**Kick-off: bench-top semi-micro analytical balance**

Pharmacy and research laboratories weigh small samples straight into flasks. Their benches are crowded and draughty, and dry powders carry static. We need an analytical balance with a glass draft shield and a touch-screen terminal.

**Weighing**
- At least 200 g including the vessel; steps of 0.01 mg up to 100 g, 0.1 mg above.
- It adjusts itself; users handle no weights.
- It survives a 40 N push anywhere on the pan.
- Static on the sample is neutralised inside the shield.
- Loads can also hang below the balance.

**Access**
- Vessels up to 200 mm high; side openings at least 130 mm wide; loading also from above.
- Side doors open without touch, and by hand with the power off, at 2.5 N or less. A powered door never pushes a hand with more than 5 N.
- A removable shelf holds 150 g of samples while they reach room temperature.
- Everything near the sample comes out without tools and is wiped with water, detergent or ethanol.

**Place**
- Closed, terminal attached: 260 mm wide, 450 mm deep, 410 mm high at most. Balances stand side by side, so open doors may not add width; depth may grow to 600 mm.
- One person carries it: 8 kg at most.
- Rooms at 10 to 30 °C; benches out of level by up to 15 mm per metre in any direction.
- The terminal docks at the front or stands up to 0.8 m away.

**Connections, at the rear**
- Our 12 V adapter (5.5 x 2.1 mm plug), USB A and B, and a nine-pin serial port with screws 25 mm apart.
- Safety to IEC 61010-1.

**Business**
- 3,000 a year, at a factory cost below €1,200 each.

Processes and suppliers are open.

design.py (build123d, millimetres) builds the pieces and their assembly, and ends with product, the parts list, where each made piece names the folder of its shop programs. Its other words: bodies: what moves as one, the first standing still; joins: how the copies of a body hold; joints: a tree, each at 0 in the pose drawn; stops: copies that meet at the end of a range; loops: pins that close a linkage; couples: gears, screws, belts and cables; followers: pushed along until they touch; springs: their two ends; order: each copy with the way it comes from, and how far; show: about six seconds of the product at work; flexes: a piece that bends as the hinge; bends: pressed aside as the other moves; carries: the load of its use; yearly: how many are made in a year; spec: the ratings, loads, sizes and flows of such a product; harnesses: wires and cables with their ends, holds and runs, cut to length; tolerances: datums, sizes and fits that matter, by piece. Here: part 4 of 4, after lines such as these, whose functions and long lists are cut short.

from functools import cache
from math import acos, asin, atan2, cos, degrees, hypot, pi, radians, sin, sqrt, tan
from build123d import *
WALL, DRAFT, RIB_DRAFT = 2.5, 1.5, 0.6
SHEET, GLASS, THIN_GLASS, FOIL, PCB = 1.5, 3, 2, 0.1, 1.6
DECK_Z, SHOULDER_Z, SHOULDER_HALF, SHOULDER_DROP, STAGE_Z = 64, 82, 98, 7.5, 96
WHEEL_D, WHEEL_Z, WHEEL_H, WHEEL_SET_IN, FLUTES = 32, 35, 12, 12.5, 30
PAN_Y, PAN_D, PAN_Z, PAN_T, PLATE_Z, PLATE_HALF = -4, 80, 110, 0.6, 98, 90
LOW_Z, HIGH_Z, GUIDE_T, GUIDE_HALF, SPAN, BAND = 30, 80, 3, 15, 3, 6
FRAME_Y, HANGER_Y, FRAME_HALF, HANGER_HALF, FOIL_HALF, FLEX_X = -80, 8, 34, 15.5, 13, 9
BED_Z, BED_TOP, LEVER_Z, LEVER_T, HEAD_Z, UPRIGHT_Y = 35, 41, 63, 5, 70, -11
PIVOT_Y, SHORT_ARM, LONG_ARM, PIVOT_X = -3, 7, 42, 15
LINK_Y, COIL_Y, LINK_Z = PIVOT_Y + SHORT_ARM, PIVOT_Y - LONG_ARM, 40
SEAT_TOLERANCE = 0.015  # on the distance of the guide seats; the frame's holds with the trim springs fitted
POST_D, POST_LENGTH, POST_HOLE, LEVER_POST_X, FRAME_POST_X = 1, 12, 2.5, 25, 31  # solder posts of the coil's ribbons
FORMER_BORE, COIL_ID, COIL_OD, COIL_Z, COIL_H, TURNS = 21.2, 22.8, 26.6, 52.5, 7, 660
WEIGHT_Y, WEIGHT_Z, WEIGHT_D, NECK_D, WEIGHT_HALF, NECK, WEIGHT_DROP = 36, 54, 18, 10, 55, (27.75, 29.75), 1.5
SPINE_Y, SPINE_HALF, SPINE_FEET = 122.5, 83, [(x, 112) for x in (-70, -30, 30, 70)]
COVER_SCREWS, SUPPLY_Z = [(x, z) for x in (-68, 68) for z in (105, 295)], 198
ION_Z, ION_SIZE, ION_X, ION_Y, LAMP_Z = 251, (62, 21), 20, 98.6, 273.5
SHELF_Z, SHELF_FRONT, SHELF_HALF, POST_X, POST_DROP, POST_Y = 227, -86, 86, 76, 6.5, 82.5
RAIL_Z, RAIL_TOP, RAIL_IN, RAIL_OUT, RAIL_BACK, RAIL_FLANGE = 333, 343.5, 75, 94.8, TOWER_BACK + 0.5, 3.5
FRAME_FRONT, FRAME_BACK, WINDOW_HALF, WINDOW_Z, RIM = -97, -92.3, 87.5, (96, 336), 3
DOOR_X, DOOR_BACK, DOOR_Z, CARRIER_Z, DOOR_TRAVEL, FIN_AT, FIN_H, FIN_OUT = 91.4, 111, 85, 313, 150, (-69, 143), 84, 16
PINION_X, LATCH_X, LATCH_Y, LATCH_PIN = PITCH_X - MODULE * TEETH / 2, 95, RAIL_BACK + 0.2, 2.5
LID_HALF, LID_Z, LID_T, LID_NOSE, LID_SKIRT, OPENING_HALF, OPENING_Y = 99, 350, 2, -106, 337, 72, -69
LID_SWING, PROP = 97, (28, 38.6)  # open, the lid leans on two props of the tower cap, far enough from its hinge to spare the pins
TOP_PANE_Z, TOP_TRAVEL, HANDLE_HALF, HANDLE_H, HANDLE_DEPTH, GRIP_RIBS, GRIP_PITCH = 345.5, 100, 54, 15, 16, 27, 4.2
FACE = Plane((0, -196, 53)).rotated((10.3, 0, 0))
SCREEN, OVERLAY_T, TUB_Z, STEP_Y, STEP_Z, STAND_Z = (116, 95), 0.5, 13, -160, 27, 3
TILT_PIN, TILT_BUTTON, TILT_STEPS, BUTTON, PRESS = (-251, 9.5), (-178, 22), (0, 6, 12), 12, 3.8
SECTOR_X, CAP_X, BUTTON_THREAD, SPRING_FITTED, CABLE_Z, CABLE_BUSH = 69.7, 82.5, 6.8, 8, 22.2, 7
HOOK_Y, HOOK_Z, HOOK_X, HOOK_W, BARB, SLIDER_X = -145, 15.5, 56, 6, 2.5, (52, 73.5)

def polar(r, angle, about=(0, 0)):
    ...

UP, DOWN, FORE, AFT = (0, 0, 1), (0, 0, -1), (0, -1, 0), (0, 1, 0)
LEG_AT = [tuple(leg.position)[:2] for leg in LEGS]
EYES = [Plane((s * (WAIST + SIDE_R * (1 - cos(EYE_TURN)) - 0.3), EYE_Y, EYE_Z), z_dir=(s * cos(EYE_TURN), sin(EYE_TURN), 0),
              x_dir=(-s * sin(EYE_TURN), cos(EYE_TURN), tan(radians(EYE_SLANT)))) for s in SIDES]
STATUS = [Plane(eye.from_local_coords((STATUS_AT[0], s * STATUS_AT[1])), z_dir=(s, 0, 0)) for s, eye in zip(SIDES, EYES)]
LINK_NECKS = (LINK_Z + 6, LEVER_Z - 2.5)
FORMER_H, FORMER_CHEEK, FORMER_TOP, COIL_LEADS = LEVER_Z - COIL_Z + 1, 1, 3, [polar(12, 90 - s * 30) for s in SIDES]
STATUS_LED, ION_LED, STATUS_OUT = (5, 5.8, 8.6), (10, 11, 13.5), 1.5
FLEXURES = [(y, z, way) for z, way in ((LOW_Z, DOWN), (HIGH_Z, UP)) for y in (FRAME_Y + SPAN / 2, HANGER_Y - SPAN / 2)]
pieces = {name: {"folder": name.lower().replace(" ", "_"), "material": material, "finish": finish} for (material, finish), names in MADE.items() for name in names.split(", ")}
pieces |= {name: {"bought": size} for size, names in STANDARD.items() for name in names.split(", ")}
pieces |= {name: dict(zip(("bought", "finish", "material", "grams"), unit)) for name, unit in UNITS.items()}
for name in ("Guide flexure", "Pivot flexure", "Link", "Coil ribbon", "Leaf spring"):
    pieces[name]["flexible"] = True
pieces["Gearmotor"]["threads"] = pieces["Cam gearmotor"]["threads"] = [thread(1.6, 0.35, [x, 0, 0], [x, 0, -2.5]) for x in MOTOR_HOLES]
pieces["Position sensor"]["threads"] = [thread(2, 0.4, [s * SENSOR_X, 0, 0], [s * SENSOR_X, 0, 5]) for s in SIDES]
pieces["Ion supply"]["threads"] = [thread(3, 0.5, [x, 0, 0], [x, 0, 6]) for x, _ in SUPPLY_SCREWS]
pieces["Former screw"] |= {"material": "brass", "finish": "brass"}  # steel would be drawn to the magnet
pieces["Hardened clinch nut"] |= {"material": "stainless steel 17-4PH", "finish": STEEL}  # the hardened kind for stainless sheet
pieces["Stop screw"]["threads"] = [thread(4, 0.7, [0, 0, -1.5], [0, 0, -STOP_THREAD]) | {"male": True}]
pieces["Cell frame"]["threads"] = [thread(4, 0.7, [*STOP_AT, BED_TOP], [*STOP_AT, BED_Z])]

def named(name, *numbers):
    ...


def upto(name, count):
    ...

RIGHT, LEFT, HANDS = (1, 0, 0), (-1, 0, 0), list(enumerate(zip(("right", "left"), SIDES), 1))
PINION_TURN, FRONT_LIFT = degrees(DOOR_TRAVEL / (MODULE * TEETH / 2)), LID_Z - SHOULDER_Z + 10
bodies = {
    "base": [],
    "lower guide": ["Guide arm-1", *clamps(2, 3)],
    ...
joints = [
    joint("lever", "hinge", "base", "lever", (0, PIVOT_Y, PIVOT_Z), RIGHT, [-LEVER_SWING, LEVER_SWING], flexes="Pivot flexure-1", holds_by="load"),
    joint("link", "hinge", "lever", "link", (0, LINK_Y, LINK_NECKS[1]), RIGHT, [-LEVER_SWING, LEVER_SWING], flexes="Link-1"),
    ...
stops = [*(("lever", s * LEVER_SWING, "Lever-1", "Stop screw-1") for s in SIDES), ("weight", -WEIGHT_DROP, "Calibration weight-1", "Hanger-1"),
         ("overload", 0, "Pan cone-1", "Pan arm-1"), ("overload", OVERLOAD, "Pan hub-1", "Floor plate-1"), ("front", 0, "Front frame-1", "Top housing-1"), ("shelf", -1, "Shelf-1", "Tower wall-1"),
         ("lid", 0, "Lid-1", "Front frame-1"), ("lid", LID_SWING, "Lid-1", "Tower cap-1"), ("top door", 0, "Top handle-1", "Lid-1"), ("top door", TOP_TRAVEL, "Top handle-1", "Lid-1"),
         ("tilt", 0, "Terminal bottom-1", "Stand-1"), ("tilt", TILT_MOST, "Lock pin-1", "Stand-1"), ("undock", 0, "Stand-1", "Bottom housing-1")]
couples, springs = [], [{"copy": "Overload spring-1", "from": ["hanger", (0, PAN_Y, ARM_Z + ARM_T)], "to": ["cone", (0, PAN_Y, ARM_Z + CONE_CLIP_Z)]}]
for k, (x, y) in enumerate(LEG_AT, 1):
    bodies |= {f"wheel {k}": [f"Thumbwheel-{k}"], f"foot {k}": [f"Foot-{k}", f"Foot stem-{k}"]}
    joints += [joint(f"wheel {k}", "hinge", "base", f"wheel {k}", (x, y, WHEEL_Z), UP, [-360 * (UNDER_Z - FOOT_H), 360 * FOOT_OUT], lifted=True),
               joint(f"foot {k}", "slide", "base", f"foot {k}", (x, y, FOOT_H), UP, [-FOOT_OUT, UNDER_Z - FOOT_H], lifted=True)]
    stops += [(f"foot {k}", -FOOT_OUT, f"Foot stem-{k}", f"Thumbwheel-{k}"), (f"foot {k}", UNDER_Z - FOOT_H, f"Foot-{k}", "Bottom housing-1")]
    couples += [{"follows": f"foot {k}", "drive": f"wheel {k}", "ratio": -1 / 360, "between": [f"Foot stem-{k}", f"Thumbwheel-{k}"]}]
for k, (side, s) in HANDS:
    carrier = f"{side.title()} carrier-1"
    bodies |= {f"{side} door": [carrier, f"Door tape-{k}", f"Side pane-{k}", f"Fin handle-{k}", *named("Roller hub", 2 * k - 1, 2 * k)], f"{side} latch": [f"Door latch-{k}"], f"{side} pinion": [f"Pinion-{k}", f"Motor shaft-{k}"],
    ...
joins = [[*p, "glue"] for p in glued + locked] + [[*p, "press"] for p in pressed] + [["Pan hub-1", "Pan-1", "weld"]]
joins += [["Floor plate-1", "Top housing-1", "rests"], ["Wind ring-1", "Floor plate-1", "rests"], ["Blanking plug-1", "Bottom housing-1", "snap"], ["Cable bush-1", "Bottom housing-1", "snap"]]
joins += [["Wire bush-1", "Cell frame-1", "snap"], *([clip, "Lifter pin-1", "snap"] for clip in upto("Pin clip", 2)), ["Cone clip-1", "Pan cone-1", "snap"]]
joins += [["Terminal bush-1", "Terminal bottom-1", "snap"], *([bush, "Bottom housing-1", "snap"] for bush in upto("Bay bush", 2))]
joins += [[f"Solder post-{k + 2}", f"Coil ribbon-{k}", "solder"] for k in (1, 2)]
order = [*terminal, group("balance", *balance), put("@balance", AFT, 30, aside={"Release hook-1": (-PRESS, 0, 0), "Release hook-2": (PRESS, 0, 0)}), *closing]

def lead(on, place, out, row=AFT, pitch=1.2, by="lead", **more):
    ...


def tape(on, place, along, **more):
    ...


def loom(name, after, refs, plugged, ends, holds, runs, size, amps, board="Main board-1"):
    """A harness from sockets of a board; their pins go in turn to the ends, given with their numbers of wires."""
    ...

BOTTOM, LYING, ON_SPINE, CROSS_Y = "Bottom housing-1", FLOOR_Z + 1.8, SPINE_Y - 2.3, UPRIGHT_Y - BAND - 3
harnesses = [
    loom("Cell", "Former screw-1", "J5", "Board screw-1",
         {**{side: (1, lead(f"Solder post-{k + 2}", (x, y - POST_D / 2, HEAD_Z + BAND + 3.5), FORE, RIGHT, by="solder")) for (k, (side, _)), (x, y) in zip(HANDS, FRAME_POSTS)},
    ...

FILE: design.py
for (k, (side, s)), eye, lamp, (x, y) in zip(HANDS, EYES, STATUS, COIL_LEADS):
    harnesses += [
        {"name": f"{side.title()} coil end", "after": "Former screw-1", "wires": [["COIL+" if s > 0 else "COIL-", "coil.1", "post.1", "AWG36 PTFE white", 0.03]],  # glued along the lever, and moves with it
         "ends": {"coil": lead("Coil-1", (x, COIL_Y + y, COIL_Z + COIL_H), UP), "post": lead(f"Solder post-{k}", (s * (LEVER_POST_X - POST_D / 2), PIVOT_Y, LEVER_Z - 2), (-s, 0, 0), by="solder")},
         "holds": {name: {"by": "glue", "on": "Lever-1", "at": (s * u, v, LEVER_Z - 0.3), "along": way} for name, u, v, way in (("beam", 3.5, -22, AFT), ("neck", 3.5, -10, AFT), ("bar", 12, -5, (s, 0, 0)))},
         "runs": [["coil", 20, (x, COIL_Y + y + 1.5, LEVER_Z + 1.5), "beam", 12, "neck", 12, "bar", 13, "post"]]},
        loom(f"{side.title()} side", "Status light-2", f"J{7 + k}", "@upper",
             {"eye": (3, lead(f"Side sensor-{k}", eye.from_local_coords((0, 0, -9)), -eye.z_dir, eye.x_dir)), "lamp": (2, lead(f"Status light-{k}", lamp.from_local_coords((0, 0, STATUS_OUT - STATUS_LED[2])), -lamp.z_dir, AFT, 2.5, "solder"))},
             {name: tape("Top housing-1", (s * 91, y, SHOULDER_Z - WALL - 1.5), AFT) for name, y in (("front", -10), ("rear", 35))},
             [["eye", 45, "front", 46, "rear", 190, (s * 80, 75, 70), (s * 85, 105, 68), (s * 72, 118, 60), f"J{7 + k}"], ["lamp", 70, (s * 88, -55, 62), "front"]], "AWG28", 0.02),
        loom(f"{side.title()} terminal sensor", "Terminal board screw-1", f"J{2 + k}", "Terminal board screw-1", {"eye": (3, lead(f"Terminal sensor-{k}", FACE.from_local_coords((s * 73, 30.5, -5)), FACE.y_dir, RIGHT))}, {},
             [["eye", 110, (s * 55, -158, 42), f"J{2 + k}"]], "AWG28", 0.02, "Terminal board-1"),
        {"name": f"{side.title()} needle", "after": "@wall", "runs": [["supply", 50, "needle"]], "wires": [[f"HV{k}", "supply.1", "needle.1", "AWG24 silicone 6000 V white", 0.001]],
         "ends": {"supply": lead("Ion supply-1", (s * ION_X, SPINE_Y - 5, SUPPLY_Z + 13), UP), "needle": lead(f"Needle-{k}", (s * ION_X, ION_Y + 12, ION_Z), AFT, RIGHT, by="solder")}}]


def act(name, moved, span, grip, place, hold, by, *curve):
    return {"act": name, "joint": moved, "from": span[0], "to": span[1], "grip": grip, "at": place, "hold": hold, "by": by, "curve": curve, "source": "worked"}


acts = [
    act("level with a thumbwheel", "wheel 3", (0, 360), "Thumbwheel-3", (*polar(WHEEL_D / 2, -139, LEG_AT[2]), WHEEL_Z + 6), BOTTOM,
        ["Wave washer-3", ["Thumbwheel-3", "Wave washer-3"], ["Thumbwheel-3", "Thrust plate-3"], ["Thumbwheel-3", "Foot stem-3"]], (0, 52), (20, 42), (360, 42)),  # the balance's weight also bears on land and thread
    act("press a tilt button", "left lock", (0, PRESS), "Tilt button-2", (-CAP_X - 9.5, *TILT_BUTTON), "Terminal top-1", ["Button spring-4"], (0, 2), (PRESS, 3.8)),
    act("tilt the terminal", "tilt", (0, TILT_STEPS[-1]), "Terminal bottom-1", (-81, -155.5, STEP_Z), "Stand-1", [["Lock pin-2", "Stand-1"]], (0, 2.5), (TILT_STEPS[-1], 2.3)),
    act("press a release button", "left release", (0, PRESS), "Release hook-2", (-SLIDER_X[1] - 7, HOOK_Y, HOOK_Z), "Stand-1", ["Button spring-2"], (0, 2), (PRESS, 3.8)),
    *(act(f"slide the {side} door open", f"{side} door", (0, DOOR_TRAVEL), f"Fin handle-{k}", (s * (DOOR_X + GLASS + 9), FIN_AT[0], FIN_AT[1] + 15), BOTTOM,
          [f"Gearmotor-{k}", [f"Pinion-{k}", f"{side.title()} carrier-1"], *([roller, f"{side.title()} rail-1"] for roller in named("Roller", 2 * k - 1, 2 * k))],
          (0, 1.5), (5, 1.1), (DOOR_TRAVEL, 1.1)) for k, (side, s) in HANDS),
    act("slide the top door open", "top door", (0, TOP_TRAVEL), "Top handle-1", (0, OPENING_Y + 8, LID_Z + 8), BOTTOM,
        [*upto("Door magnet", 2), ["Top pane-1", "Pane guide-1"], ["Top pane-1", "Pane guide-2"]], (0, 6.5), (1.2, 3.1), (4.2, 1), (10, 0.4), (TOP_TRAVEL, 0.4)),
    act("flip the lid up", "lid", (0, LID_SWING), "Lid-1", (0, LID_NOSE + 2, LID_Z - 4), BOTTOM, [["Lid-1", "Lid pin-1"]], (0, 1.3), (45, 0.9), (90, 0), (LID_SWING, -0.15)),
    act("lift the pan off", "pan", (0, 20), "Pan-1", (PAN_D / 2, PAN_Y, PAN_Z - 2), BOTTOM, [["Pan hub-1", "Pan cone-1"]], (0, 0.4), (1, 0.35), (20, 0.35)),
    act("lift the front off", "front", (0, FRONT_LIFT), "Front frame-1", (0, FRAME_BACK, LID_Z - 8), BOTTOM, [["Front frame-1", "Frame screw-1"]], (0, 3.3), (7, 3), (FRONT_LIFT, 3)),
    act("draw the shelf out", "shelf", (0, 30), "Shelf-1", (0, SHELF_FRONT + 8, SHELF_Z + GLASS), BOTTOM, [["Shelf-1", "Shelf post-1"], ["Shelf-1", "Tower wall-1"]], (0, 0.7), (1, 0.6), (30, 0.6)),  # the hand bears its front edge
    act("swing a door latch aside", "right latch", (0, 90), "Door latch-1", (LATCH_X - 3, LATCH_Y + SHEET / 2, RAIL_Z + 3), BOTTOM, [["Door latch-1", "Latch pin-1"]], (0, 0.001), (45, 0.005), (90, 0.007)),
]

product = {
    "name": "Semi-micro analytical balance, 220 g", "yearly": 3000, "pieces": pieces, "bodies": bodies, "joins": joins, "joints": joints, "couples": couples, "springs": springs, "order": order,
    "stops": [{"joint": name, "at": value, "between": [a, b]} for name, value, a, b in stops],
    "loops": [{"between": ["upper guide", "hanger"], "at": (0, *FLEXURES[3][:2]), "axis": RIGHT, "flexes": "Guide flexure-4"},
              {"between": ["link", "hanger"], "at": (0, LINK_Y, LINK_NECKS[0]), "axis": RIGHT, "flexes": "Link-1"}],
    "followers": [{"joint": "lifter", "between": ["Lifter-1", "Cam-1"], "toward": 1}, {"joint": "weight", "between": ["Calibration weight-1", "Lifter-1"], "toward": -1}],
    "harnesses": harnesses,
    "tolerances": {name: {"datums": [(0, y, LOW_Z)], "features": [{"at": (0, y, HIGH_Z), "place": SEAT_TOLERANCE}]} for name, y in (("Cell frame", FRAME_Y - BAND / 2), ("Hanger", HANGER_Y + BAND / 2))},
    "spec": {"size": [231, 394, 385], "grams": 7000, "volts": 12, "watts": 6, "range_c": [10, 30], "wetted": ["Pan-1"], "meets": ["water", "ethanol"], "acts": acts,
             "work": [{"drive": "cam", "by": "motor", "out": "weight", "travel": WEIGHT_DROP, "newtons": 11, "rated": 160},
                      {"drive": "right pinion", "by": "motor", "out": "right door", "travel": DOOR_TRAVEL, "newtons": 1.1, "rated": 15}]},
    "bends": [["Leaf spring-1", "Calibration weight-1"]],
    "carries": [{"on": ["Pan-1"], "newtons": 2.2}, {"on": ["Shelf-1"], "newtons": 2}],
    "show": [{"light": True, "seconds": 0.5}, {"move": {"cam": 360}, "seconds": 1}, {"move": {"left door": DOOR_TRAVEL, "right door": DOOR_TRAVEL}, "seconds": 1.5},
             {"move": {"lid": LID_SWING}, "seconds": 1}, {"move": {"lid": 0, "left door": 0, "right door": 0}, "seconds": 1.5}, {"move": {"top door": TOP_TRAVEL}, "seconds": 1}],
}
